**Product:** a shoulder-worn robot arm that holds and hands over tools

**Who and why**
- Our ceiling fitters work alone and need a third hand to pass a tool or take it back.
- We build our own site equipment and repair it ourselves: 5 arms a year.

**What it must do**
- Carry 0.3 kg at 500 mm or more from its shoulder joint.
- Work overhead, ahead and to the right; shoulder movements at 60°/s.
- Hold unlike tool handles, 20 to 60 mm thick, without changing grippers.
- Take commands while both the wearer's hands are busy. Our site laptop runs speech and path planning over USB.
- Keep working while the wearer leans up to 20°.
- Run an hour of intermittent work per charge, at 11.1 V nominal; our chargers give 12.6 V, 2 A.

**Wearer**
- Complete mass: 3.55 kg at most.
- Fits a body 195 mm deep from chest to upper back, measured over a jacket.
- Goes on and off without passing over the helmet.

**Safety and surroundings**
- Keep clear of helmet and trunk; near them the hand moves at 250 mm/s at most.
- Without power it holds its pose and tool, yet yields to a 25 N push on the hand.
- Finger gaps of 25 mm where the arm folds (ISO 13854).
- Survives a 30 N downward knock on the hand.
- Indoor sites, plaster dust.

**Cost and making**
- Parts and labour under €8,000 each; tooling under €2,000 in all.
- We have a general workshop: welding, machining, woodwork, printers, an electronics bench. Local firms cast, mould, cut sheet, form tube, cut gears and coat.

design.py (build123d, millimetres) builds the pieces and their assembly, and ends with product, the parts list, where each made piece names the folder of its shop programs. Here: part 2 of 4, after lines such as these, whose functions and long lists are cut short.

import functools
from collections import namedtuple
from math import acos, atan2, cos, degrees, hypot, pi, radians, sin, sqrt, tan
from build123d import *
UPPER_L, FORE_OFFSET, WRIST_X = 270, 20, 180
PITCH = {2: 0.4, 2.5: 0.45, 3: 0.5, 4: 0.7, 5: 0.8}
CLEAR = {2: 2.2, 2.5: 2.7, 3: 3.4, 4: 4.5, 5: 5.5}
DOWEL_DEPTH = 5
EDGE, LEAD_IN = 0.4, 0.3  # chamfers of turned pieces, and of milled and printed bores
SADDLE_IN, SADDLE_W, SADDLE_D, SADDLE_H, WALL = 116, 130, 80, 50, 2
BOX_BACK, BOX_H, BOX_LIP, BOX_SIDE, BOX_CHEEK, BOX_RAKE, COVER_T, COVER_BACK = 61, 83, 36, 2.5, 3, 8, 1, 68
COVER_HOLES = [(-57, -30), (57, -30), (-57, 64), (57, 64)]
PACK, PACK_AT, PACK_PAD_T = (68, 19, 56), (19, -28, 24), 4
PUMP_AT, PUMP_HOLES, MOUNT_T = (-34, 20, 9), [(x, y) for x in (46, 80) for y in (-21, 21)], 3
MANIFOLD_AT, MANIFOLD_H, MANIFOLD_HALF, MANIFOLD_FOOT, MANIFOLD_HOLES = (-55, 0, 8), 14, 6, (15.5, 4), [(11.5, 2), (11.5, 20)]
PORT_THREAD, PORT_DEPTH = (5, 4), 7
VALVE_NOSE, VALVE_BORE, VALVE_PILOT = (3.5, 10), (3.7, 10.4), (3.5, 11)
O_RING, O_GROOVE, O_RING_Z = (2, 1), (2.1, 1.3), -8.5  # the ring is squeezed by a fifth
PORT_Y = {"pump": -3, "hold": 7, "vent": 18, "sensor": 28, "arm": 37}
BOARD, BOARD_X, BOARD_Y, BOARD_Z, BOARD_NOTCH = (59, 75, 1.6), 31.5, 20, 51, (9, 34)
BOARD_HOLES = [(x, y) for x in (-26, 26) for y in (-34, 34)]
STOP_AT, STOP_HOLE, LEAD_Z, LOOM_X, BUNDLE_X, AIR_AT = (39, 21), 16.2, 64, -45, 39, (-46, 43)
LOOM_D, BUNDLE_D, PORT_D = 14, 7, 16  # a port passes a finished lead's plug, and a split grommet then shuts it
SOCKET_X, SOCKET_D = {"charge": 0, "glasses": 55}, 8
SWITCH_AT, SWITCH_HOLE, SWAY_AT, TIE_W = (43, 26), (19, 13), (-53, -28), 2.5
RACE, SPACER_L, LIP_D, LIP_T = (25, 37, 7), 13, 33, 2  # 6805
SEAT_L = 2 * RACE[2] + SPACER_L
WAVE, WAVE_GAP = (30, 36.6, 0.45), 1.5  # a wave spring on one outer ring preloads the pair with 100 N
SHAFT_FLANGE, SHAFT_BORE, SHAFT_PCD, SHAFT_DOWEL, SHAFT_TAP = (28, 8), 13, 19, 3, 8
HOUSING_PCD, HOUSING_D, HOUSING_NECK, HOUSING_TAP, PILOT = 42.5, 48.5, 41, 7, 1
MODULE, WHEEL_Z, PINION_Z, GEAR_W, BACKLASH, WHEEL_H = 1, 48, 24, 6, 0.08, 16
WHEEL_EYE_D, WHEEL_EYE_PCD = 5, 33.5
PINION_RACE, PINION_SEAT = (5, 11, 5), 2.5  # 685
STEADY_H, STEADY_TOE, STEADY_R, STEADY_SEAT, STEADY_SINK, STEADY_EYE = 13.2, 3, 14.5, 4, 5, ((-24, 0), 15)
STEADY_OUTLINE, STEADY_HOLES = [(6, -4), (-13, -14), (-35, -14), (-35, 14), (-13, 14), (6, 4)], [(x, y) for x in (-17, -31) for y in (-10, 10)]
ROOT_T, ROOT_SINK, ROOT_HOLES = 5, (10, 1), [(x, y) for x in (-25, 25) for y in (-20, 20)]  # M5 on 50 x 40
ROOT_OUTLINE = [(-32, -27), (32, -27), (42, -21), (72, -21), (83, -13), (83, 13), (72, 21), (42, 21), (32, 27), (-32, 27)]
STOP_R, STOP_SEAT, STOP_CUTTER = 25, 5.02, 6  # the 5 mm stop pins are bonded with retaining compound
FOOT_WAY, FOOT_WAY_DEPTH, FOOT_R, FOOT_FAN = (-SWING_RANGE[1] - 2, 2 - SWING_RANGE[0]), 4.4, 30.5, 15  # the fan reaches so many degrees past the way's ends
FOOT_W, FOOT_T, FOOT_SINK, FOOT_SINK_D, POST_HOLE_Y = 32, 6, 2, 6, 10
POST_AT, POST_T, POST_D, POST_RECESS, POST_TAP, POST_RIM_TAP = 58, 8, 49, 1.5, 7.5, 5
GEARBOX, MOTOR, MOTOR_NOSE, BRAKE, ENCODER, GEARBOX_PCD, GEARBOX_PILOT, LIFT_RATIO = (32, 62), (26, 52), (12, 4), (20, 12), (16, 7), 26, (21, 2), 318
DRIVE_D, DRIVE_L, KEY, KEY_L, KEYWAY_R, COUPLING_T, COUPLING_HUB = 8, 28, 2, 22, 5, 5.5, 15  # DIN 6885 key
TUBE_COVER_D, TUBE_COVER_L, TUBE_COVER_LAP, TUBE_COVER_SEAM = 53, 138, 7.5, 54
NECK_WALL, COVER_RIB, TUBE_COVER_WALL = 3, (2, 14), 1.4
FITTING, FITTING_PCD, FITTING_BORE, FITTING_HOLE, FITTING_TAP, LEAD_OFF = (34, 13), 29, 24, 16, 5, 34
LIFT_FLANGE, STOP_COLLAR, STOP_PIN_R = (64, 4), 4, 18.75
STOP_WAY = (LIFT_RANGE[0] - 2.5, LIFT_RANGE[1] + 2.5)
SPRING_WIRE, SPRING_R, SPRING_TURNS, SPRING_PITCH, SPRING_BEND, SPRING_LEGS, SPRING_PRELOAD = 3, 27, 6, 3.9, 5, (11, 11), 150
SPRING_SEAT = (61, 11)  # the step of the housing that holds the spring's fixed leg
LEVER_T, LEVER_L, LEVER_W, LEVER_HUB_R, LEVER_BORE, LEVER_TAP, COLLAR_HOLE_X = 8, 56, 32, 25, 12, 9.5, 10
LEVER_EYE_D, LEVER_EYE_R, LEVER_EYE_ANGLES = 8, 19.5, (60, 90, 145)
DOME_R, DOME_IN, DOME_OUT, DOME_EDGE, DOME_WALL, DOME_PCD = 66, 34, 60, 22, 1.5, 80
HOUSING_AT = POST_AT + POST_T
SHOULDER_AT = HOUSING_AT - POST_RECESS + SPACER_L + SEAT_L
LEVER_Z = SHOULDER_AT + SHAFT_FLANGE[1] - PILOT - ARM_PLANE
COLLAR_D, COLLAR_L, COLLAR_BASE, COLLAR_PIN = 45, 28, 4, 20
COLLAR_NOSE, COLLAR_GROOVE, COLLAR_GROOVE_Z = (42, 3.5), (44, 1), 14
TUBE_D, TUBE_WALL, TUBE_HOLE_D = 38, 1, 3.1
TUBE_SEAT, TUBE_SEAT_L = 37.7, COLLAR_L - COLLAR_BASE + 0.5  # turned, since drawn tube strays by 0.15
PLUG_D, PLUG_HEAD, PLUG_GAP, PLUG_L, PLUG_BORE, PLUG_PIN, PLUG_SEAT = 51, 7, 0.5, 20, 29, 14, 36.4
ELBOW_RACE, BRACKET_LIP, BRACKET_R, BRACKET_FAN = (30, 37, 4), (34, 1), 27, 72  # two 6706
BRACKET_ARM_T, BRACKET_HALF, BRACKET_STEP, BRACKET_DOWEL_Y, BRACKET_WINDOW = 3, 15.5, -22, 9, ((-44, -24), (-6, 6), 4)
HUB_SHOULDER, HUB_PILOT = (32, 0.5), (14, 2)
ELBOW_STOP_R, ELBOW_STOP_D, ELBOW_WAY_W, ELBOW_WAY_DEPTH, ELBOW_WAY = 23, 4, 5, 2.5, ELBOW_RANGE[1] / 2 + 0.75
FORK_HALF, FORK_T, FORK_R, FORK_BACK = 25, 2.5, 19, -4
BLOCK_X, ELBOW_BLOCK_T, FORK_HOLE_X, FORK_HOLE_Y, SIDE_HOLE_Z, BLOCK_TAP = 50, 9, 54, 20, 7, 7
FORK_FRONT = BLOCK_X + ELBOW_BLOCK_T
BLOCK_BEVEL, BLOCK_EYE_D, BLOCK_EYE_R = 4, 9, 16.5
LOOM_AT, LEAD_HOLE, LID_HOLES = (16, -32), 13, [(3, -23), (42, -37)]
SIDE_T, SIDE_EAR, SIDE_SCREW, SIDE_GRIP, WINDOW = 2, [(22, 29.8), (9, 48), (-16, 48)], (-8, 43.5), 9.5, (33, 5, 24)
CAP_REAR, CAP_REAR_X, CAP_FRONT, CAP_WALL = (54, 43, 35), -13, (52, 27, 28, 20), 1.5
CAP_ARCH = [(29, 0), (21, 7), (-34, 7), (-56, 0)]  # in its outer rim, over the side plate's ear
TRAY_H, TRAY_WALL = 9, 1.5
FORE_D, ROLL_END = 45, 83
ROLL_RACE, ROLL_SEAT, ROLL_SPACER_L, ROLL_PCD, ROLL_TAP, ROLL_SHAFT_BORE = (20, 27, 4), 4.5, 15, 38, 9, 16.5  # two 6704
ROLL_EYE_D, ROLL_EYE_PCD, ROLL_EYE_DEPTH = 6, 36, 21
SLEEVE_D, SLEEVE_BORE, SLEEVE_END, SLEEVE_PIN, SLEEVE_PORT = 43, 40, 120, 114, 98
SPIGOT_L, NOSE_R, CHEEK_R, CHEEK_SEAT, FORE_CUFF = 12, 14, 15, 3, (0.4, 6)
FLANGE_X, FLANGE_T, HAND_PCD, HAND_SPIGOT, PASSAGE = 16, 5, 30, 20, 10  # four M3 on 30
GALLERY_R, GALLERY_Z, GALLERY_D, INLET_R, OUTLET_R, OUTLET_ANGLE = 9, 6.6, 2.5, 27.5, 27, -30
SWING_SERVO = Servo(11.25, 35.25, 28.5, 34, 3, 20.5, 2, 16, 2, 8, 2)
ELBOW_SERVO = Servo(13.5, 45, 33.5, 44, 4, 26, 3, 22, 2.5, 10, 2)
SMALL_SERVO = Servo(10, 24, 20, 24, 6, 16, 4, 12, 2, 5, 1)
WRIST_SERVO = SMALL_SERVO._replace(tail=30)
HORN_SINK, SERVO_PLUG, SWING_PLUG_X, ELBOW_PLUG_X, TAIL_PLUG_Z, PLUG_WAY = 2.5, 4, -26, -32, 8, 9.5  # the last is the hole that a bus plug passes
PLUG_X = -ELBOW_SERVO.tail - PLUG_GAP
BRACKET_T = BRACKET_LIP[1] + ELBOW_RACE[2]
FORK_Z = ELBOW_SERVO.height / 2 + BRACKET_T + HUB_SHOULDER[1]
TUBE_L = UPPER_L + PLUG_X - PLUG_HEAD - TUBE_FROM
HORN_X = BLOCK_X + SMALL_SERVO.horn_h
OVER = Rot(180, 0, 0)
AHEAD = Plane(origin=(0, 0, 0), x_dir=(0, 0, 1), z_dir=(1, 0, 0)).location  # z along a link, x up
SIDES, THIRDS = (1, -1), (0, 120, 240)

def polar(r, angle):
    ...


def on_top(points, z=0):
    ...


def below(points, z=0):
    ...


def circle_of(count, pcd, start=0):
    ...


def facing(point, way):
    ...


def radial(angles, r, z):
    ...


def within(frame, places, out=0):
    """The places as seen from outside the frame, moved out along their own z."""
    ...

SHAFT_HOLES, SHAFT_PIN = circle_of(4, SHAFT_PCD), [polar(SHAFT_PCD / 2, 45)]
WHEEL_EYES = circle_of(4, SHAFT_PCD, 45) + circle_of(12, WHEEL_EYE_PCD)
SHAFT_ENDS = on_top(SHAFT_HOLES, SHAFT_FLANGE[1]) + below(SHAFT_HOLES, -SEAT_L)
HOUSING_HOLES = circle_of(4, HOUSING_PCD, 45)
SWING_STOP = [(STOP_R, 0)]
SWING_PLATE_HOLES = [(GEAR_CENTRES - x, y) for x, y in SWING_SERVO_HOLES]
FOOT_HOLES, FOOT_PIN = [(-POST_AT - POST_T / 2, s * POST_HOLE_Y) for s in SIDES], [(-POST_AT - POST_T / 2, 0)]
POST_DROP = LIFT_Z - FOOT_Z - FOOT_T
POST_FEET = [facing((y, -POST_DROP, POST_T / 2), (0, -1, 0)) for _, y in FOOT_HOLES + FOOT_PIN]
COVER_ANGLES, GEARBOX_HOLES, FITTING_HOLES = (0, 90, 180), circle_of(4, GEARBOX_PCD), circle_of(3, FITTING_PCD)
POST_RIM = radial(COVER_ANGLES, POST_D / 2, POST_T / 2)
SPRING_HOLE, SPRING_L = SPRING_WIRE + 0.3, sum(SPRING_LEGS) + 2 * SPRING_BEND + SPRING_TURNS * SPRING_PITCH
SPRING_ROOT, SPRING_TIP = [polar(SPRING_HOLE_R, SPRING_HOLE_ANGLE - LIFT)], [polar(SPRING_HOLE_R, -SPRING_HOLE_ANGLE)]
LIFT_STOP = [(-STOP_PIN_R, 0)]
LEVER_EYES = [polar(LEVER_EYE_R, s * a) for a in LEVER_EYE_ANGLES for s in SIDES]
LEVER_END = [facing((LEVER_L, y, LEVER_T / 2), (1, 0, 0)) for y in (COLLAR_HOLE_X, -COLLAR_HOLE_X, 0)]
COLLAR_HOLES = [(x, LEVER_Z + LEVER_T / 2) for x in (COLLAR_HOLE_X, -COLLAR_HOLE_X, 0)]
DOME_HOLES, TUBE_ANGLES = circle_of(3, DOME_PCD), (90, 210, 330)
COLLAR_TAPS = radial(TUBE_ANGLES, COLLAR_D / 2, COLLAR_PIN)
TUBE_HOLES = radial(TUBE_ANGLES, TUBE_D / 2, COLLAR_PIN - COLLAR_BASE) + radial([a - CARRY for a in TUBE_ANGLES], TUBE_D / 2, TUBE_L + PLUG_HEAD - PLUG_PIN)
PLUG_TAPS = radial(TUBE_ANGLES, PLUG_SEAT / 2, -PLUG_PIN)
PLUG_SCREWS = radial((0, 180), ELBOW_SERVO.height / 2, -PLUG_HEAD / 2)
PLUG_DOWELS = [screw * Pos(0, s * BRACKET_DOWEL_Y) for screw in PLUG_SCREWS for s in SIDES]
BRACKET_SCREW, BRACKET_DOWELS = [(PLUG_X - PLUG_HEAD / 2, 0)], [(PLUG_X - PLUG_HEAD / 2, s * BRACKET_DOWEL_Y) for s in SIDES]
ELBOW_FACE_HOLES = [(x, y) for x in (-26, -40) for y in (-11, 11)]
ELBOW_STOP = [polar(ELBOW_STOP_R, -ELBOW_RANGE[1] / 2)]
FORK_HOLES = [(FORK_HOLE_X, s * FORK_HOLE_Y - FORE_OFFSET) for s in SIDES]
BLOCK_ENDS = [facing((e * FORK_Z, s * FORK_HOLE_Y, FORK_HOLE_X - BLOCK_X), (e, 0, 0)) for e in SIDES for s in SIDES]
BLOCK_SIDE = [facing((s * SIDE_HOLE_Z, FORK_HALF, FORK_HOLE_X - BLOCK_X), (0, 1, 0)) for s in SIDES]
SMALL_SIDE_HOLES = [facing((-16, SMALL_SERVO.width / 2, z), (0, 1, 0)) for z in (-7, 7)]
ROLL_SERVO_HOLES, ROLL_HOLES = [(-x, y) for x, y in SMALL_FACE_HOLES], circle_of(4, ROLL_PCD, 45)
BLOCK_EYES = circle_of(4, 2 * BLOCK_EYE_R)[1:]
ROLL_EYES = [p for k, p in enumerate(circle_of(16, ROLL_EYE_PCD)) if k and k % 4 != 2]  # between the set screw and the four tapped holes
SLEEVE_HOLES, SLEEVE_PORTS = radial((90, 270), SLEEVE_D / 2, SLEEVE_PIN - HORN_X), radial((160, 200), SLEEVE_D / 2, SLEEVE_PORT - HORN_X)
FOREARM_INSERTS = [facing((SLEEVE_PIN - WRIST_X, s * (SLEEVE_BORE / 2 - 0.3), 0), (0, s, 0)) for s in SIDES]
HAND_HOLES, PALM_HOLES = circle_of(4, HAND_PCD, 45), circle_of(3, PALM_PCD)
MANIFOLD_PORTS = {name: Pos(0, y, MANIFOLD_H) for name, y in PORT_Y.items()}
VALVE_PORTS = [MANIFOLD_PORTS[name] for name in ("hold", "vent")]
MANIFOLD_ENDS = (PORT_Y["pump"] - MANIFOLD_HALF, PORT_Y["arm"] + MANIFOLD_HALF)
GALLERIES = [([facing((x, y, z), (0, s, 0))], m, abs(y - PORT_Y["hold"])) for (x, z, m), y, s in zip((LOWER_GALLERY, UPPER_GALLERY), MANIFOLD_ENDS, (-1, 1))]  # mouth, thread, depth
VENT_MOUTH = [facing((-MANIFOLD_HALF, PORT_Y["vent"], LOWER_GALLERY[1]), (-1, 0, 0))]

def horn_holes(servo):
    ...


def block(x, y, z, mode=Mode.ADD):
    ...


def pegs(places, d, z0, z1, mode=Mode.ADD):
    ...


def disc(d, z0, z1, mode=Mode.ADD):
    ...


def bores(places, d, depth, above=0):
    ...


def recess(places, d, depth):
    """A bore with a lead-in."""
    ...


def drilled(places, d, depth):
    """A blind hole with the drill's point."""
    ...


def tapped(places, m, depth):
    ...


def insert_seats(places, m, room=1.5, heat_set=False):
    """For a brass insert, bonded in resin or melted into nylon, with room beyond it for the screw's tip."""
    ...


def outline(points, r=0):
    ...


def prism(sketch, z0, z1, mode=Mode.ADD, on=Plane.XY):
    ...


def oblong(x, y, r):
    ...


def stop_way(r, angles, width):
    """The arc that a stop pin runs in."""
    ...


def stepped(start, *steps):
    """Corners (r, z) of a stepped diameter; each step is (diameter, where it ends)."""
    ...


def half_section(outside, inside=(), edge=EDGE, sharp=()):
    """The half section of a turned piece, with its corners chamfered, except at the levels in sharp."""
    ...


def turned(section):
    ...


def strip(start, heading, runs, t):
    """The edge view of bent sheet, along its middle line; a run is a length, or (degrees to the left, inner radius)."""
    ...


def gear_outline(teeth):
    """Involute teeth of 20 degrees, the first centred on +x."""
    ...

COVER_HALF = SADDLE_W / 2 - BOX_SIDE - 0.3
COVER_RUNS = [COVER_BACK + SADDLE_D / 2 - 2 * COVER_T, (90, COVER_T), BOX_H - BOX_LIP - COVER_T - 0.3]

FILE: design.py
def make_box_cover():
    with BuildPart() as cover:
        prism(strip((COVER_BACK, COVER_T / 2), 180, COVER_RUNS, COVER_T), -COVER_HALF, COVER_HALF, on=Plane.YZ)
        bores(on_top(COVER_HOLES, COVER_T), CLEAR[3], COVER_T)
        bores(on_top([STOP_AT], COVER_T), STOP_HOLE, COVER_T)  # for a 16 mm button
    return cover.part


def make_battery_pack():
    with BuildPart() as pack:
        prism(oblong((-PACK[1] / 2, PACK[1] / 2), (0, PACK[2]), 8), -PACK[0] / 2, PACK[0] / 2, on=Plane.YZ)
    return pack.part


def make_pack_pad():
    """Glued under the cover, it presses the pack into its pocket"""
    with BuildPart() as pad:
        prism(oblong((-20, 20), (-7, 7), 2), 0, PACK_PAD_T)
    return pad.part


PUMP_BARB = facing((0, PORT_Y["pump"] - PUMP_AT[1], 33), (-1, 0, 0))


def make_pump():
    """94 x 58 x 38: barbs, diaphragm head, motor and foot."""
    with BuildPart() as pump:
        prism(oblong((-29, 29), (0, 38), 4), 8, 38, on=Plane.YZ)
        pegs([facing((38, 0, 20), (1, 0, 0))], 33, 0, 52)
        pegs([facing((90, 0, 20), (1, 0, 0))], 12, 0, 4)
        prism(oblong((36, 85), (-25.5, 25.5), 3), 0, 2)
        pegs([PUMP_BARB, Pos(0, -2 * PUMP_BARB.position.Y, 0) * PUMP_BARB], 4.8, 0, -8)
        bores(on_top(PUMP_HOLES, 2), CLEAR[3], 2)
    return pump.part


def make_pump_adapter():
    """Stretched over the pump's 4.8 mm barb, it takes the 4 mm tube"""
    with BuildPart() as adapter:
        turned(half_section(stepped(-7, (7.5, 6)), stepped(-7, (4.75, 0), (4, 6))))
    return adapter.part


def make_pump_mount():
    with BuildPart() as mount:
        disc(10, 0, MOUNT_T)
        disc(CLEAR[3], 0, MOUNT_T, Mode.SUBTRACT)
    return mount.part


def manifold_outline():
    return oblong((-MANIFOLD_HALF, MANIFOLD_FOOT[0]), MANIFOLD_ENDS, 2)


def make_manifold():
    """Pump to hold valve on the lower level; hold valve, vent valve, sensor and arm on the upper one. Set screws in thread sealant shut the two galleries"""
    (m, thread), (toe, foot) = PORT_THREAD, MANIFOLD_FOOT
    with BuildPart() as manifold:
        prism(manifold_outline(), 0, MANIFOLD_H)
        block((MANIFOLD_HALF, toe), MANIFOLD_ENDS, (foot, MANIFOLD_H), Mode.SUBTRACT)
        bores(on_top(MANIFOLD_HOLES, foot), CLEAR[3], foot)
        drilled(MANIFOLD_PORTS.values(), m - PITCH[m], PORT_DEPTH)
        drilled([MANIFOLD_PORTS["pump"]], *VALVE_PILOT)
        bores(MANIFOLD_PORTS.values(), m, thread)
        drilled(VALVE_PORTS, *VALVE_PILOT)
        bores(VALVE_PORTS, *VALVE_BORE)
        drilled(VENT_MOUTH, GALLERY_D, MANIFOLD_HALF)
        for mouth, plug, depth in GALLERIES:
            drilled(mouth, plug - PITCH[plug], depth)
            bores(mouth, plug, plug + 2 * PITCH[plug])
    return manifold.part


def make_valve():
    """It stops on its sealing washer alone. Its nose carries an O-ring into the bore from the lower gallery, and opens that to the upper one."""
    (d, length), (root, width) = VALVE_NOSE, O_GROOVE
    with BuildPart() as valve:
        turned(half_section(stepped(-length, (d, O_RING_Z - width / 2), (root, O_RING_Z + width / 2), (d, -3), (5, 0), (9.5, 24)), edge=0.1))
    return valve.part


def make_o_ring():
    with BuildPart() as ring:
        Torus((O_RING[0] + O_RING[1]) / 2, O_RING[1] / 2)
    return ring.part


def make_vacuum_sensor():
    with BuildPart() as sensor:
        disc(5, -3, 0)
        disc(8, 0, 16)
    return sensor.part


def make_barb(m, crest):
    with BuildPart() as barb:
        disc(m, -3, 0)
        prism(hexagon(m + 2), 0, 2)
        disc(crest - 0.6, 2, 8)
        with Locations((0, 0, 6.5)):
            Cone(crest / 2, crest / 2 - 0.3, 3)
        disc(crest - 1.4, -3, 8, Mode.SUBTRACT)
    return barb.part


def make_stop_button():
    with BuildPart() as button:
        disc(16, -20, 0)
        disc(21, 0, 3)
    return button.part


def make_stop_knob():
    with BuildPart() as knob:
        disc(12, 3, 9)
        disc(28, 9, 18)
        fillet(knob.edges().group_by(Axis.Z)[-1], 4)
    return knob.part


def make_main_switch():
    """Its origin is on the wall's outer face; two barbs snap in behind the wall."""
    w, h = SWITCH_HOLE[0] / 2, SWITCH_HOLE[1] / 2
    with BuildPart() as switch:
        prism(oblong((-w - 1, w + 1), (-h - 1, h + 1), 1), 0, 2)
        block((-w, w), (-h, h), (-13, 0))
        for s in SIDES:
            prism(outline([(s * (w - 1), -WALL), (s * (w + 0.5), -WALL), (s * (w - 1), -11)]), -2, 2, on=Plane.XZ)
        block((-4, 4), (-2.4, 2.4), (-19, -13))
    return switch.part


def make_switch_rocker():
    with BuildPart() as rocker:
        prism(outline([(-7, 2), (7, 2), (7, 2.6), (0, 3.2), (-7, 6)]), -5, 5, on=Plane.XZ)
    return rocker.part


def make_panel_nut(d, across, t):
    with BuildPart() as nut:
        prism(hexagon(across), 0, t)
        disc(d, 0, t, Mode.SUBTRACT)
    return nut.part


def make_charge_socket():
    """For the 5.5 x 2.1 plug of a 12.6 V, 2 A charger"""
    with BuildPart() as socket:
        turned(half_section(stepped(-13, (6.5, -8), (SOCKET_D, 0), (10, 2)), edge=0.1))
        disc(5.6, -7, 2, Mode.SUBTRACT)
        disc(2, -7, 0)
    return socket.part


def make_glasses_socket():
    with BuildPart() as socket:
        turned(half_section(stepped(-8, (SOCKET_D, 0), (10, 2)), edge=0.2))
        disc(5, -5, 2, Mode.SUBTRACT)
    return socket.part


def make_glasses_plug():
    """It pulls out if the glasses' lead snags, and that stops the drives"""
    with BuildPart() as plug:
        turned(half_section(stepped(-5, (4.96, 2), (7.5, 16), (5, 21))))
    return plug.part


def board_outline(s):
    """The notch, on side s, lets the leads come up from under the board"""
    (w, h, _), (deep, long) = BOARD, BOARD_NOTCH
    points = [(-w / 2, -h / 2), (w / 2, -h / 2), (w / 2, -long / 2), (w / 2 - deep, -long / 2), (w / 2 - deep, long / 2), (w / 2, long / 2), (w / 2, h / 2), (-w / 2, h / 2)]
    return outline([(s * x, y) for x, y in points], 1.5)


def bare_board(s):
    with BuildPart() as board:
        prism(board_outline(s), 0, BOARD[2])
        bores(on_top(BOARD_HOLES, BOARD[2]), CLEAR[2.5], BOARD[2])
    return board.part


def make_power_board():
    return bare_board(-1)


def make_control_board():
    return bare_board(1)


def make_grommet(bore, hole, wall):
    """Its origin is on the wall's outer face."""
    with BuildPart() as grommet:
        disc(hole + 2.2, -wall - 1, 1)
        disc(hole + 3, -wall, 0, Mode.SUBTRACT)
        disc(hole, -wall, 0)
        disc(bore, -wall - 1, 1, Mode.SUBTRACT)
    return grommet.part


def make_cable_tie(d):
    """Drawn tight round a cable behind its grommet, so that a pull doesn't reach the plug"""
    with BuildPart() as tie:
        disc(d + 2, 0, TIE_W)
        block((d / 2, d / 2 + 4), (-2, 2), (0, TIE_W))
        disc(d, 0, TIE_W, Mode.SUBTRACT)
    return tie.part


# ======================================================================== swing
SHAFT_SECTION = half_section(stepped(-SEAT_L, (RACE[0] + 0.01, 0), (SHAFT_FLANGE[0] - 0.03, SHAFT_FLANGE[1])), stepped(-SEAT_L, (SHAFT_BORE, SHAFT_FLANGE[1])), 0.3)
SPACER_SECTION = half_section(stepped(0, (RACE[1] - 0.04, SPACER_L - WAVE_GAP)), stepped(0, (34, SPACER_L - WAVE_GAP)), 0.3)
INNER_SPACER_SECTION = half_section(stepped(0, (SHAFT_FLANGE[0], SPACER_L)), stepped(0, (RACE[0] + 0.1, SPACER_L)), 0.3)
SWING_HOUSING_SECTION = half_section(stepped(PILOT - SEAT_L - LIP_T, (HOUSING_NECK, -11), (HOUSING_D, 0)), stepped(PILOT - SEAT_L - LIP_T, (LIP_D, PILOT - SEAT_L), (RACE[1], 0)))
WHEEL_SECTION = half_section(stepped(-WHEEL_H, (MODULE * (WHEEL_Z + 2), GEAR_W - WHEEL_H), (SHAFT_FLANGE[0], 0), (SHAFT_BORE - 0.03, 2)), stepped(-WHEEL_H, (39, 2 - WHEEL_H), (10, 2)), 0.3)
PINION_SECTION = half_section(stepped(0, (MODULE * (PINION_Z + 2), GEAR_W)), stepped(0, (SWING_SERVO.boss_d, PINION_SEAT), (PINION_RACE[1] - 0.01, GEAR_W)), 0.3)


def make_root_bracket():
    """The upper bearing's ring centres it on the housing."""
    with BuildPart() as bracket:
        prism(root_outline(), 0, ROOT_T)
        disc(LIP_D, 0, ROOT_T, Mode.SUBTRACT)
        recess([OVER], RACE[1], PILOT + WAVE_GAP)
        for points, d in ((ROOT_HOLES, CLEAR[5]), (HOUSING_HOLES, CLEAR[3]), (SWING_PLATE_HOLES, CLEAR[2.5]), (SWING_STOP, STOP_SEAT)):
            bores(on_top(points, ROOT_T), d, ROOT_T)
        bores(on_top(ROOT_HOLES, ROOT_T), *ROOT_SINK)
        prism(root_window(), 0, ROOT_T, Mode.SUBTRACT)
    return bracket.part


def root_outline():
    return outline(ROOT_OUTLINE, 5)


def root_window():
    return oblong((33, 69), (-8, 8), 5)


def make_swing_housing():
    with BuildPart() as housing:
        turned(SWING_HOUSING_SECTION)
        tapped(on_top(HOUSING_HOLES), 3, HOUSING_TAP)
    return housing.part


def make_bearing_spacer():
    """Centres the lift housing on the post, and backs the wave spring."""
    with BuildPart() as spacer:
        turned(SPACER_SECTION)
    return spacer.part


def make_inner_spacer():
    """Both bearings and this are pressed onto the shaft by their inner rings; the set then slides into its housing."""
    with BuildPart() as spacer:
        turned(INNER_SPACER_SECTION)
    return spacer.part


def make_wave_spring():
    """Three waves, 3 high when free."""
    bore, outside, t = WAVE
    rise = lambda a: (WAVE_GAP - t) / 2 + ((WAVE_GAP - t) / 2 + 0.1) * cos(radians(3 * a))
    rims = [Edge.make_spline([(*polar(d / 2, a), rise(a)) for a in range(0, 360, 15)], periodic=True) for d in (bore, outside)]
    with BuildPart() as spring:
        extrude(Face.make_surface_from_curves(*rims), t, dir=(0, 0, 1))
    return spring.part


def make_joint_shaft():
    with BuildPart() as shaft:
        turned(SHAFT_SECTION)
        tapped(SHAFT_ENDS, 3, SHAFT_TAP)
        drilled(on_top(SHAFT_PIN, SHAFT_FLANGE[1]), SHAFT_DOWEL, DOWEL_DEPTH)
    return shaft.part


def make_swing_wheel():
    with BuildPart() as wheel:
        turned(WHEEL_SECTION)
        prism(gear_outline(WHEEL_Z), -WHEEL_H, 2, Mode.INTERSECT)
        bores(on_top(SHAFT_HOLES), CLEAR[3], WHEEL_H)
        bores(on_top(WHEEL_EYES), WHEEL_EYE_D, WHEEL_H)
    return wheel.part


def make_swing_pinion():
    with BuildPart() as pinion:
        turned(PINION_SECTION)
        prism(gear_outline(PINION_Z), 0, GEAR_W, Mode.INTERSECT)
        bores(on_top(horn_holes(SWING_SERVO), GEAR_W), CLEAR[2], GEAR_W)
    return pinion.part


STUB_D, STUB_COLLAR, STUB_FROM = PINION_RACE[0] - 0.01, 6.5, SWING_SERVO.horn_h + PINION_SEAT + 0.5
STUB_TO = SWING_SERVO.horn_h + PINION_SEAT + PINION_RACE[2]


def steady_outline():
    return outline(STEADY_OUTLINE, 2)


def make_pinion_steady():
    """Its origin is on the servo's face. Its stub carries the bearing in the pinion, under the teeth, so that their force passes by the servo's shaft."""
    with BuildPart() as steady:
        prism(steady_outline(), 0, STEADY_H)
        disc(2 * STEADY_R, 0, STEADY_H - STEADY_TOE, Mode.SUBTRACT)
        turned(half_section(stepped(STUB_FROM, (STUB_D, STUB_TO), (STUB_COLLAR, STEADY_H - STEADY_TOE)), edge=LEAD_IN, sharp=(STUB_TO, STEADY_H - STEADY_TOE)))
        bores(on_top(STEADY_HOLES, STEADY_H), CLEAR[2.5], STEADY_H)
        bores(on_top(STEADY_HOLES, STEADY_H), STEADY_SINK, STEADY_H - STEADY_SEAT)
        bores(on_top([STEADY_EYE[0]], STEADY_H), STEADY_EYE[1], STEADY_H)
    return steady.part


def foot_outline():
    half, end = FOOT_W / 2, 0.3 - HOUSING_AT
    fan = [polar(FOOT_R, a) for a in (FOOT_WAY[0] - FOOT_FAN, sum(FOOT_WAY) / 2, FOOT_WAY[1] + FOOT_FAN)]
    with BuildSketch() as sketch:
        with BuildLine():
            Polyline(fan[2], (-STOP_R, half), (end, half), (end, -half), (0, -half), fan[0])
            ThreePointArc(*fan)
        make_face()
        fillet([v for v in sketch.vertices() if v.X > end + 1], 5)
        fillet([v for v in sketch.vertices() if v.X < end + 1], 1.5)
    return sketch.sketch


def make_turret_foot():
    """The stop pin runs in a blind way under its fan, out of a finger's reach, and meets its ends 3 degrees beyond the swing's range."""
    with BuildPart() as foot:
        prism(foot_outline(), 0, FOOT_T)
        prism(stop_way(STOP_R, FOOT_WAY, STOP_CUTTER), 0, FOOT_WAY_DEPTH, Mode.SUBTRACT)
        recess([OVER], SHAFT_FLANGE[0], PILOT)
        for points, d in ((SHAFT_HOLES, CLEAR[3]), (SHAFT_PIN + FOOT_PIN, SHAFT_DOWEL), (FOOT_HOLES, CLEAR[4])):
            bores(on_top(points, FOOT_T), d, FOOT_T)
        bores(on_top(SHAFT_HOLES, FOOT_T), FOOT_SINK_D, FOOT_SINK)
    return foot.part


# ======================================================================== lift
def post_outline():
    with BuildSketch() as sketch:
        Circle(POST_D / 2)
        with Locations((0, -POST_DROP / 2)):
            Rectangle(FOOT_W, POST_DROP)
        fillet([v for v in sketch.vertices() if -POST_DROP + 1 < v.Y < -1], 5)
    return sketch.sketch


def make_turret_post():
    """The gearbox bolts to one face, the lift housing to the other"""
    with BuildPart() as post:
        prism(post_outline(), 0, POST_T)
        recess([OVER], GEARBOX_PILOT[0], POST_T)
        recess([Pos(0, 0, POST_T)], RACE[1], POST_RECESS)
        bores(on_top(GEARBOX_HOLES + HOUSING_HOLES, POST_T), CLEAR[3], POST_T)
        tapped(POST_FEET[:2], 4, POST_TAP)
        drilled(POST_FEET[2:], SHAFT_DOWEL, DOWEL_DEPTH)
        tapped(POST_RIM, 2.5, POST_RIM_TAP)
    return post.part


def make_lift_gearbox():
    """Its origin is on the mounting face."""
    with BuildPart() as gearbox:
        disc(GEARBOX[0], -GEARBOX[1], 0)
        disc(GEARBOX_PILOT[0] - 0.02, 0, GEARBOX_PILOT[1])
        disc(DRIVE_D + 0.1, -16, GEARBOX_PILOT[1], Mode.SUBTRACT)
        disc(24.4, -22.2, -13.8, Mode.SUBTRACT)
        disc(6.2, -GEARBOX[1], -22, Mode.SUBTRACT)
        disc(MOTOR_NOSE[0], -GEARBOX[1], MOTOR_NOSE[1] + 1 - GEARBOX[1], Mode.SUBTRACT)
        bores(on_top(GEARBOX_HOLES), 3, 7)
    return gearbox.part


def make_lift_output():
    with BuildPart() as output:
        disc(24, -22, -14)
        disc(DRIVE_D - 0.02, -14, DRIVE_L)
        block((0, DRIVE_D / 2 + 0.8), (-KEY / 2 + 0.01, KEY / 2 - 0.01), (DRIVE_L - 1 - KEY_L, DRIVE_L - 1))
    return output.part


def make_lift_motor():
    """Its origin is on the gearbox's back."""
    with BuildPart() as motor:
        disc(MOTOR[0], -MOTOR[1], 0)
        disc(MOTOR_NOSE[0], 0, MOTOR_NOSE[1])
        disc(8, -MOTOR[1] - 2, -MOTOR[1])
        disc(18.4, 4.8 - MOTOR[1], -4.8, Mode.SUBTRACT)
        disc(3.1, -MOTOR[1] - 2, MOTOR_NOSE[1], Mode.SUBTRACT)
    return motor.part


def make_lift_rotor():
    with BuildPart() as rotor:
        disc(18, 5 - MOTOR[1], -5)
        disc(3, -MOTOR[1] - BRAKE[1] - 4, 14)
    return rotor.part


def make_lift_input():
    with BuildPart() as sun:
        disc(6, MOTOR_NOSE[1] + 1, GEARBOX[1] - 22.5)
        disc(3, 0, 14.5, Mode.SUBTRACT)
    return sun.part


def make_lift_brake():
    """Its origin is on the motor's back. Springs close it whenever the drives' rail is dead; its disc and coil are left out"""
    with BuildPart() as brake:
        disc(BRAKE[0], -BRAKE[1], 0)
        disc(8, -BRAKE[1] - 2, -BRAKE[1])
        disc(3.2, -BRAKE[1] - 2, 0, Mode.SUBTRACT)
        disc(8.04, -2, 0, Mode.SUBTRACT)
    return brake.part


def make_lift_encoder():
    with BuildPart() as encoder:
        disc(ENCODER[0], -ENCODER[1], 0)
        disc(3.4, -5, 0, Mode.SUBTRACT)
        disc(8.04, -2, 0, Mode.SUBTRACT)
    return encoder.part

def make_motor_cover():
    """Its origin is in its neck end; the open end slips over the post. Ribs steady it on the gearbox's back end."""
    r, length, inside = TUBE_COVER_D / 2, TUBE_COVER_L, POST_D / 2 + 0.1
    post, (rib_t, rib_l) = length - TUBE_COVER_LAP, COVER_RIB
    skin = [(r - 0.6, 0), (r + 0.4, 1), (r + 0.4, 4), (r, 5), (r, TUBE_COVER_SEAM - 0.5), (r - 0.4, TUBE_COVER_SEAM), (r, TUBE_COVER_SEAM + 0.5), (r, length - 1), (r - 0.8, length)]
    z, seat = post - GEARBOX[1], GEARBOX[0] / 2 + 0.1
    rib = outline([(r - 0.8, z - 8), (seat, z), (seat, z + rib_l), (r - 0.8, z + rib_l + 8)])
    with BuildPart() as cover:
        turned([*skin, (inside, length), (inside, post - 2), (r - TUBE_COVER_WALL, post - 4), (r - TUBE_COVER_WALL, NECK_WALL), (FITTING_BORE / 2, NECK_WALL), (FITTING_BORE / 2, 0)])
        recess([OVER], FITTING[0] + 0.2, PILOT)
        bores(on_top(FITTING_HOLES, NECK_WALL), CLEAR[2.5], NECK_WALL)
        for angle in range(45, 360, 90):
            prism(rib, -rib_t / 2, rib_t / 2, on=Plane.XZ.rotated((0, 0, angle)))
        prism(oblong((-LEAD_OFF - 4, 2.5 - r), (-8, 8), 1.5), 40, 46)  # a slit eye that the motor's leads are pressed into
        prism(oblong((-LEAD_OFF - 2, 2 - LEAD_OFF), (-6, 6), 1.5), 40, 46, Mode.SUBTRACT)
        block((-LEAD_OFF - 4, -LEAD_OFF), (-0.7, 0.7), (40, 46), Mode.SUBTRACT)
        block((-FOOT_W / 2 - 2, FOOT_W / 2 + 2), (-r - 1, -10), (post - 0.3, length), Mode.SUBTRACT)
        bores(radial(COVER_ANGLES, r, post + POST_T / 2), CLEAR[2.5], 3)
    return cover.part


FITTING_SECTION = half_section(stepped(0, FITTING), stepped(0, (FITTING_BORE, FITTING[1] - WALL), (FITTING_HOLE, FITTING[1])))


def make_end_fitting():
    """A cap over the encoder."""
    with BuildPart() as fitting:
        turned(FITTING_SECTION)
        tapped(below(FITTING_HOLES), 2.5, FITTING_TAP)
    return fitting.part


LIFT_HOUSING_L = SHOULDER_AT - HOUSING_AT + LIP_T + STOP_COLLAR
LIFT_HOUSING_SECTION = half_section(stepped(0, LIFT_FLANGE, SPRING_SEAT, (HOUSING_NECK, LIFT_HOUSING_L)), stepped(0, (RACE[1], SHOULDER_AT - HOUSING_AT), (LIP_D, LIFT_HOUSING_L)))


def make_lift_housing():
    """The stop pin runs in the cut-away of its collar, and meets its ends 4 degrees beyond the lift's range."""
    with BuildPart() as housing:
        turned(LIFT_HOUSING_SECTION)
        tapped(below(HOUSING_HOLES), 3, HOUSING_TAP)
        bores(on_top(SPRING_ROOT, SPRING_SEAT[1]), SPRING_HOLE, SPRING_SEAT[1])
        prism(stop_way(STOP_PIN_R, [180 + a for a in STOP_WAY], STOP_CUTTER), LIFT_HOUSING_L - STOP_COLLAR, LIFT_HOUSING_L, Mode.SUBTRACT)
    return housing.part


COUPLING_L, COUPLING_HOLES = 10, circle_of(4, SHAFT_PCD, 45)  # the keyway lies between two screws
COUPLING_SECTION = half_section(stepped(-COUPLING_HUB, (SHAFT_BORE - 0.2, -COUPLING_T), (SHAFT_FLANGE[0], 0), (SHAFT_BORE - 0.03, COUPLING_L)), stepped(-COUPLING_HUB, (DRIVE_D, COUPLING_L)), 0.3)


def make_lift_coupling():
    with BuildPart() as coupling:
        turned(COUPLING_SECTION)
        block((0, KEYWAY_R), (-KEY / 2, KEY / 2), (-COUPLING_HUB, COUPLING_L), Mode.SUBTRACT)
        bores(on_top(COUPLING_HOLES), CLEAR[3], COUPLING_T)
    return coupling.part


def make_lift_spring():
    """Left-handed: the sinking arm winds it tighter. Its origin is on the axis, level with the fixed leg's tip."""
    z0 = SPRING_LEGS[0] + SPRING_BEND
    z1 = z0 + SPRING_TURNS * SPRING_PITCH
    with BuildPart() as spring:
        with BuildLine() as wire:
            coil = Helix(SPRING_PITCH, z1 - z0, SPRING_R, center=(0, 0, z0), lefthand=True)
            for end, s, leg in ((0, -1, SPRING_LEGS[0]), (1, 1, SPRING_LEGS[1])):
                way = (coil % end) * s
                turn = 90 - degrees(atan2(abs(way.Z), abs(way.Y)))
                knee = coil @ end + (way + Vector(0, 0, s)) * SPRING_BEND * tan(radians(turn / 2))
                TangentArc(coil @ end, knee, tangent=way)
                Line(knee, knee + Vector(0, 0, s * leg))
        path = wire.wire()
        with BuildSketch(Plane(origin=path @ 0, z_dir=path % 0)):
            Circle(SPRING_WIRE / 2)
        sweep(path=path)
    return spring.part


def lever_outline():
    with BuildSketch() as sketch:
        Circle(LEVER_HUB_R)
        with Locations((LEVER_L / 2, 0)):
            Rectangle(LEVER_L, LEVER_W)
        for angle in THIRDS[1:]:
            with Locations(polar(DOME_PCD / 4, angle)):
                SlotCenterToCenter(DOME_PCD / 2, 9, rotation=angle)
        fillet([v for v in sketch.vertices() if abs(hypot(v.X, v.Y) - LEVER_HUB_R) < 0.01], 5)
    return sketch.sketch


def make_lift_lever():
    """Carries the collar and both halves of the dome"""
    with BuildPart() as lever:
        prism(lever_outline(), 0, LEVER_T)
        recess([OVER], SHAFT_FLANGE[0], PILOT)
        for points, d in ((SHAFT_HOLES + DOME_HOLES, CLEAR[3]), (SHAFT_PIN, SHAFT_DOWEL), (LIFT_STOP, STOP_SEAT), (SPRING_TIP, SPRING_HOLE), ([(0, 0)], LEVER_BORE), (LEVER_EYES, LEVER_EYE_D)):
            bores(on_top(points, LEVER_T), d, LEVER_T)
        tapped(LEVER_END[:2], 4, LEVER_TAP)
        drilled(LEVER_END[2:], SHAFT_DOWEL, DOWEL_DEPTH)
    return lever.part


@functools.cache
def dome_body(wall=0):
    r, inner, edge = DOME_R - wall, wall - DOME_IN, DOME_EDGE - wall
    with BuildPart() as dome:
        with BuildSketch(Plane.XZ):
            with BuildLine():
                Polyline((0, DOME_OUT - wall), (0, inner), (r - edge, inner))
                TangentArc((r - edge, inner), (r, inner + edge), tangent=(1, 0))
                Line((r, inner + edge), (r, 0))
                EllipticalCenterArc((0, 0), r, DOME_OUT - wall, start_angle=0, arc_size=90)
            make_face()
        revolve(axis=Axis.Z)
    return dome.part.rotate(Axis.Z, 180)


def make_inner_dome():
    seats = on_top(DOME_HOLES, LEVER_Z)
    with BuildPart() as dome:
        add(dome_body())
        add(dome_body(DOME_WALL), mode=Mode.SUBTRACT)
        disc(2 * DOME_R + 2, -0.1, DOME_OUT + 1, Mode.SUBTRACT)
        lip = DOME_R - DOME_WALL
        turned([(lip + 0.5, -5), (lip + 0.5, -0.1), (lip - 0.35, -0.1), (lip - 0.35, 2), (lip - 1.5, 2), (lip - 1.5, -3)])  # centres the outer half
        pegs(seats, 8, 0, 1 - DOME_IN - LEVER_Z)
        insert_seats(seats, 3)
        disc(LIFT_FLANGE[0] + 2, -DOME_IN - 1, 0, Mode.SUBTRACT)
        bores([facing((DOME_R + 1, 0, 0), (1, 0, 0))], COLLAR_D + 0.8, 16)
    return dome.part


def make_outer_dome():
    seats = on_top(DOME_HOLES, LEVER_Z + LEVER_T)
    with BuildPart() as dome:
        pegs(seats, 9, 0, DOME_OUT)
        add(dome_body(DOME_WALL / 2), mode=Mode.INTERSECT)
        add(dome_body() - dome_body(DOME_WALL))
        disc(2 * DOME_R + 2, -DOME_IN - 1, 0.1, Mode.SUBTRACT)
        pegs(seats, CLEAR[3], 0, 4, Mode.SUBTRACT)
        pegs(seats, 6.2, 4, DOME_OUT, Mode.SUBTRACT)  # screw wells
        bores([facing((DOME_R + 1, 0, 0), (1, 0, 0))], COLLAR_D + 0.8, 16)
    return dome.part


# ======================================================================== upper arm and elbow
COLLAR_SECTION = half_section(stepped(0, (COLLAR_D, COLLAR_L - COLLAR_NOSE[1]), (COLLAR_NOSE[0], COLLAR_L)), [(0, 0), (0, COLLAR_BASE), *stepped(COLLAR_BASE, (TUBE_SEAT + 0.05, COLLAR_L))], 0.6)
PLUG_SECTION = half_section(stepped(-PLUG_L, (PLUG_SEAT - 0.08, -PLUG_HEAD), (PLUG_D, 0)), stepped(-PLUG_L, (PLUG_BORE, 0)))
TUBE_SECTION = [(TUBE_SEAT / 2 - 0.2, 0), *stepped(0.2, (TUBE_SEAT, TUBE_SEAT_L), (TUBE_D, TUBE_L)), (PLUG_SEAT / 2 + 0.2, TUBE_L), *stepped(0, (TUBE_D - 2 * TUBE_WALL, TUBE_L - PLUG_L), (PLUG_SEAT, TUBE_L - 0.2))[::-1]]


def make_dome_collar():
    with BuildPart() as collar:
        turned(COLLAR_SECTION)
        disc(COLLAR_D, COLLAR_GROOVE_Z, COLLAR_GROOVE_Z + COLLAR_GROOVE[1], Mode.SUBTRACT)
        disc(COLLAR_GROOVE[0], COLLAR_GROOVE_Z, COLLAR_GROOVE_Z + COLLAR_GROOVE[1])
        disc(TUBE_SEAT + 0.05, COLLAR_BASE, COLLAR_L, Mode.SUBTRACT)
        bores(on_top(COLLAR_HOLES[:2], COLLAR_BASE), CLEAR[4], COLLAR_BASE)
        bores(on_top(COLLAR_HOLES[2:], COLLAR_BASE), SHAFT_DOWEL, COLLAR_BASE)
        bores(COLLAR_TAPS, 3, 5)
    return collar.part


def make_upper_tube():
    with BuildPart() as tube:
        turned(TUBE_SECTION)
        bores(TUBE_HOLES, TUBE_HOLE_D, 3)
    return tube.part


def plug_flats():
    return oblong((-ELBOW_SERVO.height / 2, ELBOW_SERVO.height / 2), (-TUBE_D / 2, TUBE_D / 2), 1)


def make_tube_plug():
    """Its head is as high as the servo and carries both elbow brackets; the servo's brake lies in its bore."""
    with BuildPart() as plug:
        turned(PLUG_SECTION)
        prism(plug_flats(), -PLUG_L, 0, Mode.INTERSECT)
        bores(PLUG_SCREWS, 3, ELBOW_SERVO.height / 2)
        drilled(PLUG_DOWELS, SHAFT_DOWEL, DOWEL_DEPTH)
        bores(PLUG_TAPS, 3, 5)
    return plug.part


BRACKET_END, BRACKET_SEAT = PLUG_X - PLUG_HEAD - 1, ELBOW_RACE[1] - 0.01


def bracket_outline():
    flank = [polar(BRACKET_R, BRACKET_FAN), (BRACKET_STEP, BRACKET_HALF), (BRACKET_END, BRACKET_HALF)]
    with BuildSketch() as sketch:
        with BuildLine():
            Polyline(*flank, *[(x, -y) for x, y in reversed(flank)])
            ThreePointArc(polar(BRACKET_R, -BRACKET_FAN), (BRACKET_R, 0), flank[0])
        make_face()
        fillet(sketch.vertices(), 5)
    return sketch.sketch


def make_elbow_bracket():
    """Its origin is on the servo's face. It carries one of the fork's bearings; the fork's stop pin runs in its blind way, and meets the ends 2 degrees beyond the elbow's range"""
    with BuildPart() as bracket:
        prism(bracket_outline(), 0, BRACKET_T)
        block((BRACKET_END, BRACKET_STEP), (-BRACKET_R, BRACKET_R), (BRACKET_ARM_T, BRACKET_T), Mode.SUBTRACT)
        disc(BRACKET_LIP[0], 0, BRACKET_T, Mode.SUBTRACT)
        recess([Pos(0, 0, BRACKET_T)], BRACKET_SEAT, ELBOW_RACE[2])
        prism(stop_way(ELBOW_STOP_R, (-ELBOW_WAY, ELBOW_WAY), ELBOW_WAY_W), BRACKET_T - ELBOW_WAY_DEPTH, BRACKET_T, Mode.SUBTRACT)
        prism(oblong(*BRACKET_WINDOW), 0, BRACKET_ARM_T, Mode.SUBTRACT)
        for points, d in ((ELBOW_FACE_HOLES, CLEAR[2.5]), (BRACKET_SCREW, CLEAR[3]), (BRACKET_DOWELS, SHAFT_DOWEL)):
            bores(on_top(points, BRACKET_ARM_T), d, BRACKET_ARM_T)
    return bracket.part


HUB_FACE = BRACKET_T + HUB_SHOULDER[1]
HUB_TOP = HUB_FACE + HUB_PILOT[1]
HUB_OUTSIDE = stepped(BRACKET_LIP[1], (ELBOW_RACE[0] - 0.01, BRACKET_T), (HUB_SHOULDER[0], HUB_FACE), (HUB_PILOT[0] - 0.03, HUB_TOP))
HUB_SECTION = half_section(HUB_OUTSIDE, stepped(BRACKET_LIP[1], (ELBOW_SERVO.horn_d + 0.4, ELBOW_SERVO.horn_h), (ELBOW_SERVO.boss_d, HUB_TOP)), LEAD_IN)
ELBOW_STUB_SECTION = half_section(HUB_OUTSIDE, stepped(BRACKET_LIP[1], (ELBOW_SERVO.boss_d, HUB_TOP)), LEAD_IN)


def make_elbow_hub():
    """Its origin is on the servo's face. It runs in the upper bearing, and is clamped between plate and horn, so that the servo gives torque only"""
    with BuildPart() as hub:
        turned(HUB_SECTION)
        bores(on_top(horn_holes(ELBOW_SERVO), HUB_FACE), CLEAR[2.5], HUB_FACE)
    return hub.part


def make_elbow_stub():
    """The lower plate's journal; it stands 1 clear of the servo"""
    with BuildPart() as stub:
        turned(ELBOW_STUB_SECTION)
        bores(on_top(horn_holes(ELBOW_SERVO), HUB_FACE), 2.5, HUB_FACE)
    return stub.part


def fork_outline(inset=0):
    inner, outer = FORK_HALF - FORE_OFFSET - inset, inset - FORK_HALF - FORE_OFFSET
    r, front, back = FORK_R - inset, FORK_FRONT - inset, FORK_BACK + inset
    with BuildSketch() as sketch:
        with BuildLine():
            FilletPolyline(polar(r, 196), (back, outer), (front, outer), (front, inner), (FORK_FRONT - 14, inner), polar(r, 76), radius=2)
            ThreePointArc(polar(r, 76), polar(r, 135), polar(r, 196))
        make_face()
    return sketch.sketch


def fork_window():
    return oblong((BRACKET_R, BLOCK_X - 1), (-FORE_OFFSET - 9, -FORE_OFFSET + 14), 3)  # for the roll servo's plugs and brake


def make_elbow_plate():
    """One sits on the hub, one on the stub; their shoulders bear on the two inner rings."""
    with BuildPart() as plate:
        prism(fork_outline(), 0, FORK_T)
        for points, d in (([(0, 0)], HUB_PILOT[0]), (ELBOW_STOP, ELBOW_STOP_D), (horn_holes(ELBOW_SERVO), CLEAR[2.5]), (FORK_HOLES, CLEAR[3]), (LID_HOLES, 2.5), ([LOOM_AT], LEAD_HOLE)):
            bores(on_top(points, FORK_T), d, FORK_T)
        prism(fork_window(), 0, FORK_T, Mode.SUBTRACT)
    return plate.part


def elbow_block_outline():
    return oblong((-FORK_Z, FORK_Z), (-FORK_HALF, FORK_HALF), 1)


ROLL_WELL, ROLL_PILOT, ROLL_SERVO_SEAT, ROLL_SERVO_SINK = 20.5, FORE_D + 0.3, 5, 4.2  # the housing finds its place from the horn before it is tightened


def make_elbow_block():
    with BuildPart() as front:
        prism(elbow_block_outline(), 0, ELBOW_BLOCK_T)
        recess([Pos(0, 0, ELBOW_BLOCK_T)], ROLL_PILOT, PILOT)
        prism(outline([(-FORK_HALF, 0), (BLOCK_BEVEL - FORK_HALF, 0), (-FORK_HALF, BLOCK_BEVEL)]), -FORK_Z, FORK_Z, Mode.SUBTRACT, Plane.YZ)  # room for a finger beside the servo
        disc(ROLL_WELL, 0, ELBOW_BLOCK_T, Mode.SUBTRACT)
        bores(on_top(BLOCK_EYES, ELBOW_BLOCK_T), BLOCK_EYE_D, ELBOW_BLOCK_T)
        bores(on_top(ROLL_HOLES, ELBOW_BLOCK_T), CLEAR[3], ELBOW_BLOCK_T)
        bores(on_top(ROLL_SERVO_HOLES, ELBOW_BLOCK_T), CLEAR[2], ELBOW_BLOCK_T)
        bores(on_top(ROLL_SERVO_HOLES, ELBOW_BLOCK_T), ROLL_SERVO_SINK, ELBOW_BLOCK_T - ROLL_SERVO_SEAT)
        tapped(BLOCK_ENDS + BLOCK_SIDE, 3, BLOCK_TAP)
    return front.part


def side_outline():
    """Its ear rises inside the cap."""
    top = FORK_Z + FORK_T
    return outline([(FORK_BACK + 4, -top), (FORK_FRONT, -top), (FORK_FRONT, SIDE_EAR[0][1]), *SIDE_EAR], 1.5)


SIDE_HOLES = [(FORK_HOLE_X, s * SIDE_HOLE_Z) for s in SIDES]


def make_side_plate():
    with BuildPart() as plate:
        prism(side_outline(), 0, SIDE_T)
        for points, d in (([WINDOW[:2]], WINDOW[2]), (SIDE_HOLES, CLEAR[3]), ([SIDE_SCREW], 2.5)):
            bores(on_top(points, SIDE_T), d, SIDE_T)
    return plate.part


@functools.cache
def cap_body(wall=0):
    """Two lobes on the forearm's middle line: a long dome behind, a vault in front."""
    length, half, height, edge = CAP_FRONT
    with BuildPart() as vault:
        block((FORK_FRONT - length + wall, FORK_FRONT - wall), (wall - half, half - wall), (-5, height - wall))
        fillet(vault.edges().group_by(Axis.Z)[-1], edge - wall)
    levels = (-0.15, 0.1, 0.35, 0.55, 0.72, 0.85, 0.94, 0.985, 0.999)
    a, b, c = (size - wall for size in CAP_REAR)
    with BuildPart() as cap:
        for level in levels:
            with BuildSketch(Plane(origin=(CAP_REAR_X, 0, c * level))):
                Ellipse(a * sqrt(1 - level**2), b * sqrt(1 - level**2))
        loft()
        add(vault.part)
    return cap.part


def make_elbow_cap():
    seats = on_top([(x, y + FORE_OFFSET) for x, y in LID_HOLES])
    ear = facing((SIDE_SCREW[0], -FORK_HALF - SIDE_T, SIDE_SCREW[1] - FORK_Z - FORK_T), (0, -1, 0))
    with BuildPart() as cap:
        add(cap_body())
        room = cap_body(CAP_WALL) - [seat * Cylinder(4.4, 100, mode=Mode.PRIVATE) for seat in seats] - ear * Pos(0, 0, 15) * Cylinder(4, 30, mode=Mode.PRIVATE)
        add(room, mode=Mode.SUBTRACT)
        block((-80, 80), (-60, 60), (-10, 0), Mode.SUBTRACT)
        prism(outline(CAP_ARCH), FORK_HALF - 1, CAP_REAR[1] + 1, Mode.SUBTRACT, Plane.XZ)
        pegs(seats, CLEAR[2.5], 0, 3.5, Mode.SUBTRACT)
        pegs(seats, 5.2, 3.5, 50, Mode.SUBTRACT)
        pegs([ear], CLEAR[2.5], 0, SIDE_GRIP, Mode.SUBTRACT)
        pegs([ear], 5.2, SIDE_GRIP, 30, Mode.SUBTRACT)
    return cap.part


def make_elbow_tray():
    """Takes the loom's end under the lower elbow plate."""
    with BuildPart() as tray:
        prism(fork_outline(), -TRAY_H, 0)
        chamfer(tray.edges().group_by(Axis.Z)[0], 0.8)
        prism(fork_outline(TRAY_WALL), WALL - TRAY_H, 0, Mode.SUBTRACT)
        pegs(on_top(LID_HOLES), 8.6, 0, 1 - TRAY_H)
        bores(on_top(LID_HOLES), CLEAR[2.5], TRAY_H)
        bores(below(LID_HOLES, -TRAY_H), 5.2, TRAY_H - 3.5)
        bores(below([LOOM_AT], -TRAY_H), LOOM_D + 3, WALL)
    return tray.part


# ======================================================================== forearm and wrist
ROLL_HOUSING_L = ROLL_END - FORK_FRONT + PILOT
ROLL_HOUSING_SECTION = half_section(stepped(0, (FORE_D, ROLL_HOUSING_L)), stepped(0, (ROLL_RACE[1], ROLL_HOUSING_L)))
ROLL_LOCK = radial([0], FORE_D / 2, ROLL_HOUSING_L - ROLL_SEAT - ROLL_SPACER_L / 2)
ROLL_SPACERS = {  # the outer one is thick where the set screw bears
    "inner": half_section(stepped(0, (22.2, ROLL_SPACER_L)), stepped(0, (ROLL_RACE[0] + 0.1, ROLL_SPACER_L)), 0.2),
    "outer": half_section(stepped(0, (ROLL_RACE[1] - 0.04, ROLL_SPACER_L)), stepped(0, (24.6, 1), (22.6, ROLL_SPACER_L - 1), (24.6, ROLL_SPACER_L)), 0.2)}
SEAT_X, SLEEVE_L = ROLL_END - HORN_X, SLEEVE_END - HORN_X
ROLL_SHAFT_SECTION = half_section(
    stepped(0, (ROLL_RACE[0] - 0.4, SEAT_X - ROLL_SEAT - ROLL_SPACER_L - ROLL_RACE[2] - 0.5), (ROLL_RACE[0] + 0.01, SEAT_X - ROLL_SEAT + ROLL_RACE[2]), (21.8, SEAT_X + 1), (SLEEVE_D, SLEEVE_L)),
    stepped(0, (SMALL_SERVO.boss_d, CHEEK_SEAT), (ROLL_SHAFT_BORE, SEAT_X + 3.5), (SLEEVE_BORE, SLEEVE_L)), 0.3, sharp=(CHEEK_SEAT, SEAT_X + 3.5))


def make_roll_housing():
    """The bearing pair finds its own depth when the shaft is screwed to the horn; the set screw then locks its outer spacer, and takes the thrust."""
    with BuildPart() as housing:
        turned(ROLL_HOUSING_SECTION)
        tapped(below(ROLL_HOLES), 3, ROLL_TAP)
        drilled(below(ROLL_EYES), ROLL_EYE_D, ROLL_EYE_DEPTH)
        bores(ROLL_LOCK, 4, FORE_D / 2)
    return housing.part


def make_roll_inner_spacer():
    with BuildPart() as spacer:
        turned(ROLL_SPACERS["inner"])
    return spacer.part


def make_roll_outer_spacer():
    with BuildPart() as spacer:
        turned(ROLL_SPACERS["outer"])
    return spacer.part


def make_roll_shaft():
    with BuildPart() as shaft:
        turned(ROLL_SHAFT_SECTION)
        bores(on_top(horn_holes(SMALL_SERVO), CHEEK_SEAT), CLEAR[2], CHEEK_SEAT)
        bores(SLEEVE_HOLES, CLEAR[3], 3)
        bores(SLEEVE_PORTS, PLUG_WAY, 3)
    return shaft.part


CHEEK_Z = SMALL_SERVO.height / 2 + SMALL_SERVO.horn_h


def make_forearm():
    """Its origin is on the wrist axis. The wrist servo slides in from behind."""
    servo, r, start = WRIST_SERVO, FORE_D / 2, SLEEVE_END - WRIST_X
    spigot, cuff = SLEEVE_BORE / 2 - 0.1, r + FORE_CUFF[0]
    flank = [polar(NOSE_R, 80), (-22, 18), (-29, r + 0.5), (start - SPIGOT_L, r + 0.5)]
    with BuildSketch() as plan:
        with BuildLine():
            Polyline(*flank, *[(x, -y) for x, y in reversed(flank)])
            ThreePointArc(polar(NOSE_R, -80), (NOSE_R, 0), polar(NOSE_R, 80))
        make_face()
    wall = [(18, start - SPIGOT_L), (spigot - 0.6, start - SPIGOT_L), (spigot, start - SPIGOT_L + 0.6), (spigot, start), (r - 0.6, start), (cuff, start + 1), (cuff, start + FORE_CUFF[1]), (r, start + FORE_CUFF[1] + 0.6), (r, NOSE_R + 1)]
    wall += [(0, NOSE_R + 1), (0, -25), (15, -25), (r - 1.8, -32), (r - 1.8, start + 4), (18, start + 1)]
    with BuildPart() as forearm:
        revolve(Plane.XY * outline([(x, y) for y, x in wall]), Axis.X)
        prism(plan.sketch, -r - 1, r + 1, Mode.INTERSECT)
        for s in SIDES:
            block((-CHEEK_R - 1.5, 20), (-r, r), (s * (CHEEK_Z - 0.6), s * (r + 1)), Mode.SUBTRACT)
        pegs(FOREARM_INSERTS, 8, -0.4, -6)
        insert_seats(FOREARM_INSERTS, 3, 2)
        prism(oblong((-45, servo.nose + 0.2), (-servo.width / 2 - 0.3, servo.width / 2), servo.corner), -servo.height / 2 - 0.2, servo.height / 2 + 0.2, Mode.SUBTRACT)
        prism(oblong((-45, servo.horn_d / 2 + 0.3), (-servo.horn_d / 2 - 0.3, servo.horn_d / 2 + 0.3), servo.horn_d / 2 + 0.2), -CHEEK_Z - 0.3, CHEEK_Z + 0.3, Mode.SUBTRACT)
        block((-45, 0), (-2.8, 2.8), (-CHEEK_Z - 1.3, CHEEK_Z + 1.3), Mode.SUBTRACT)
        pegs(SMALL_SIDE_HOLES, CLEAR[2], 0, CHEEK_SEAT, Mode.SUBTRACT)
        pegs(SMALL_SIDE_HOLES, 4.4, CHEEK_SEAT, r, Mode.SUBTRACT)
        prism(oblong((start + 3, -33), (-6.5, 6.5), 4), 14, r + 1, Mode.SUBTRACT)  # the air tube and the grip lead leave here
    return forearm.part


CHEEK_HOLES = on_top(horn_holes(SMALL_SERVO), CHEEK_Z) + below(horn_holes(SMALL_SERVO), -CHEEK_Z)


def make_wrist_fork():
    face, axis = FLANGE_X + FLANGE_T, [AHEAD]
    with BuildPart() as fork:
        prism(oblong((-CHEEK_R, face + 20), (-CHEEK_R, CHEEK_R), CHEEK_R - 0.1), -FORE_D / 2 - 1, FORE_D / 2 + 1)
        block((-CHEEK_R - 1, FLANGE_X), (-FORE_D, FORE_D), (-CHEEK_Z, CHEEK_Z), Mode.SUBTRACT)
        block((FLANGE_X, face), (-FORE_D, FORE_D), (-FORE_D, FORE_D))
        pegs(axis, FORE_D, -CHEEK_R - 1, face, Mode.INTERSECT)
        pegs(axis, HAND_SPIGOT - 0.2, face, face + 2)
        pegs(axis, PASSAGE, FLANGE_X, face + 2, Mode.SUBTRACT)
        prism(oblong((-CHEEK_R - 5, 2.6), (-2.6, 2.6), 2.5), -CHEEK_Z - 1.2, CHEEK_Z + 1.2, Mode.SUBTRACT)  # leads the horn's boss in
        pegs(CHEEK_HOLES, CLEAR[2], 0, CHEEK_SEAT, Mode.SUBTRACT)
        pegs(CHEEK_HOLES, 4.2, CHEEK_SEAT, 10, Mode.SUBTRACT)
        bores(within(AHEAD, below(HAND_HOLES, FLANGE_X)), CLEAR[3], FLANGE_T)
        bores(within(AHEAD, below(HAND_HOLES, FLANGE_X)), 6.2, 2)
    return fork.part


# ======================================================================== hand
def lobed(swell, inset=0):
    """The forearm's circle, swelling toward the three finger pivots."""
    with BuildSketch() as sketch:
        with BuildLine():
            Spline(*[polar(FORE_D / 2 - inset + swell * (1 - cos(radians(3 * a))) / 2, a) for a in range(120, 480, 10)], periodic=True)
        make_face()
    return sketch.sketch
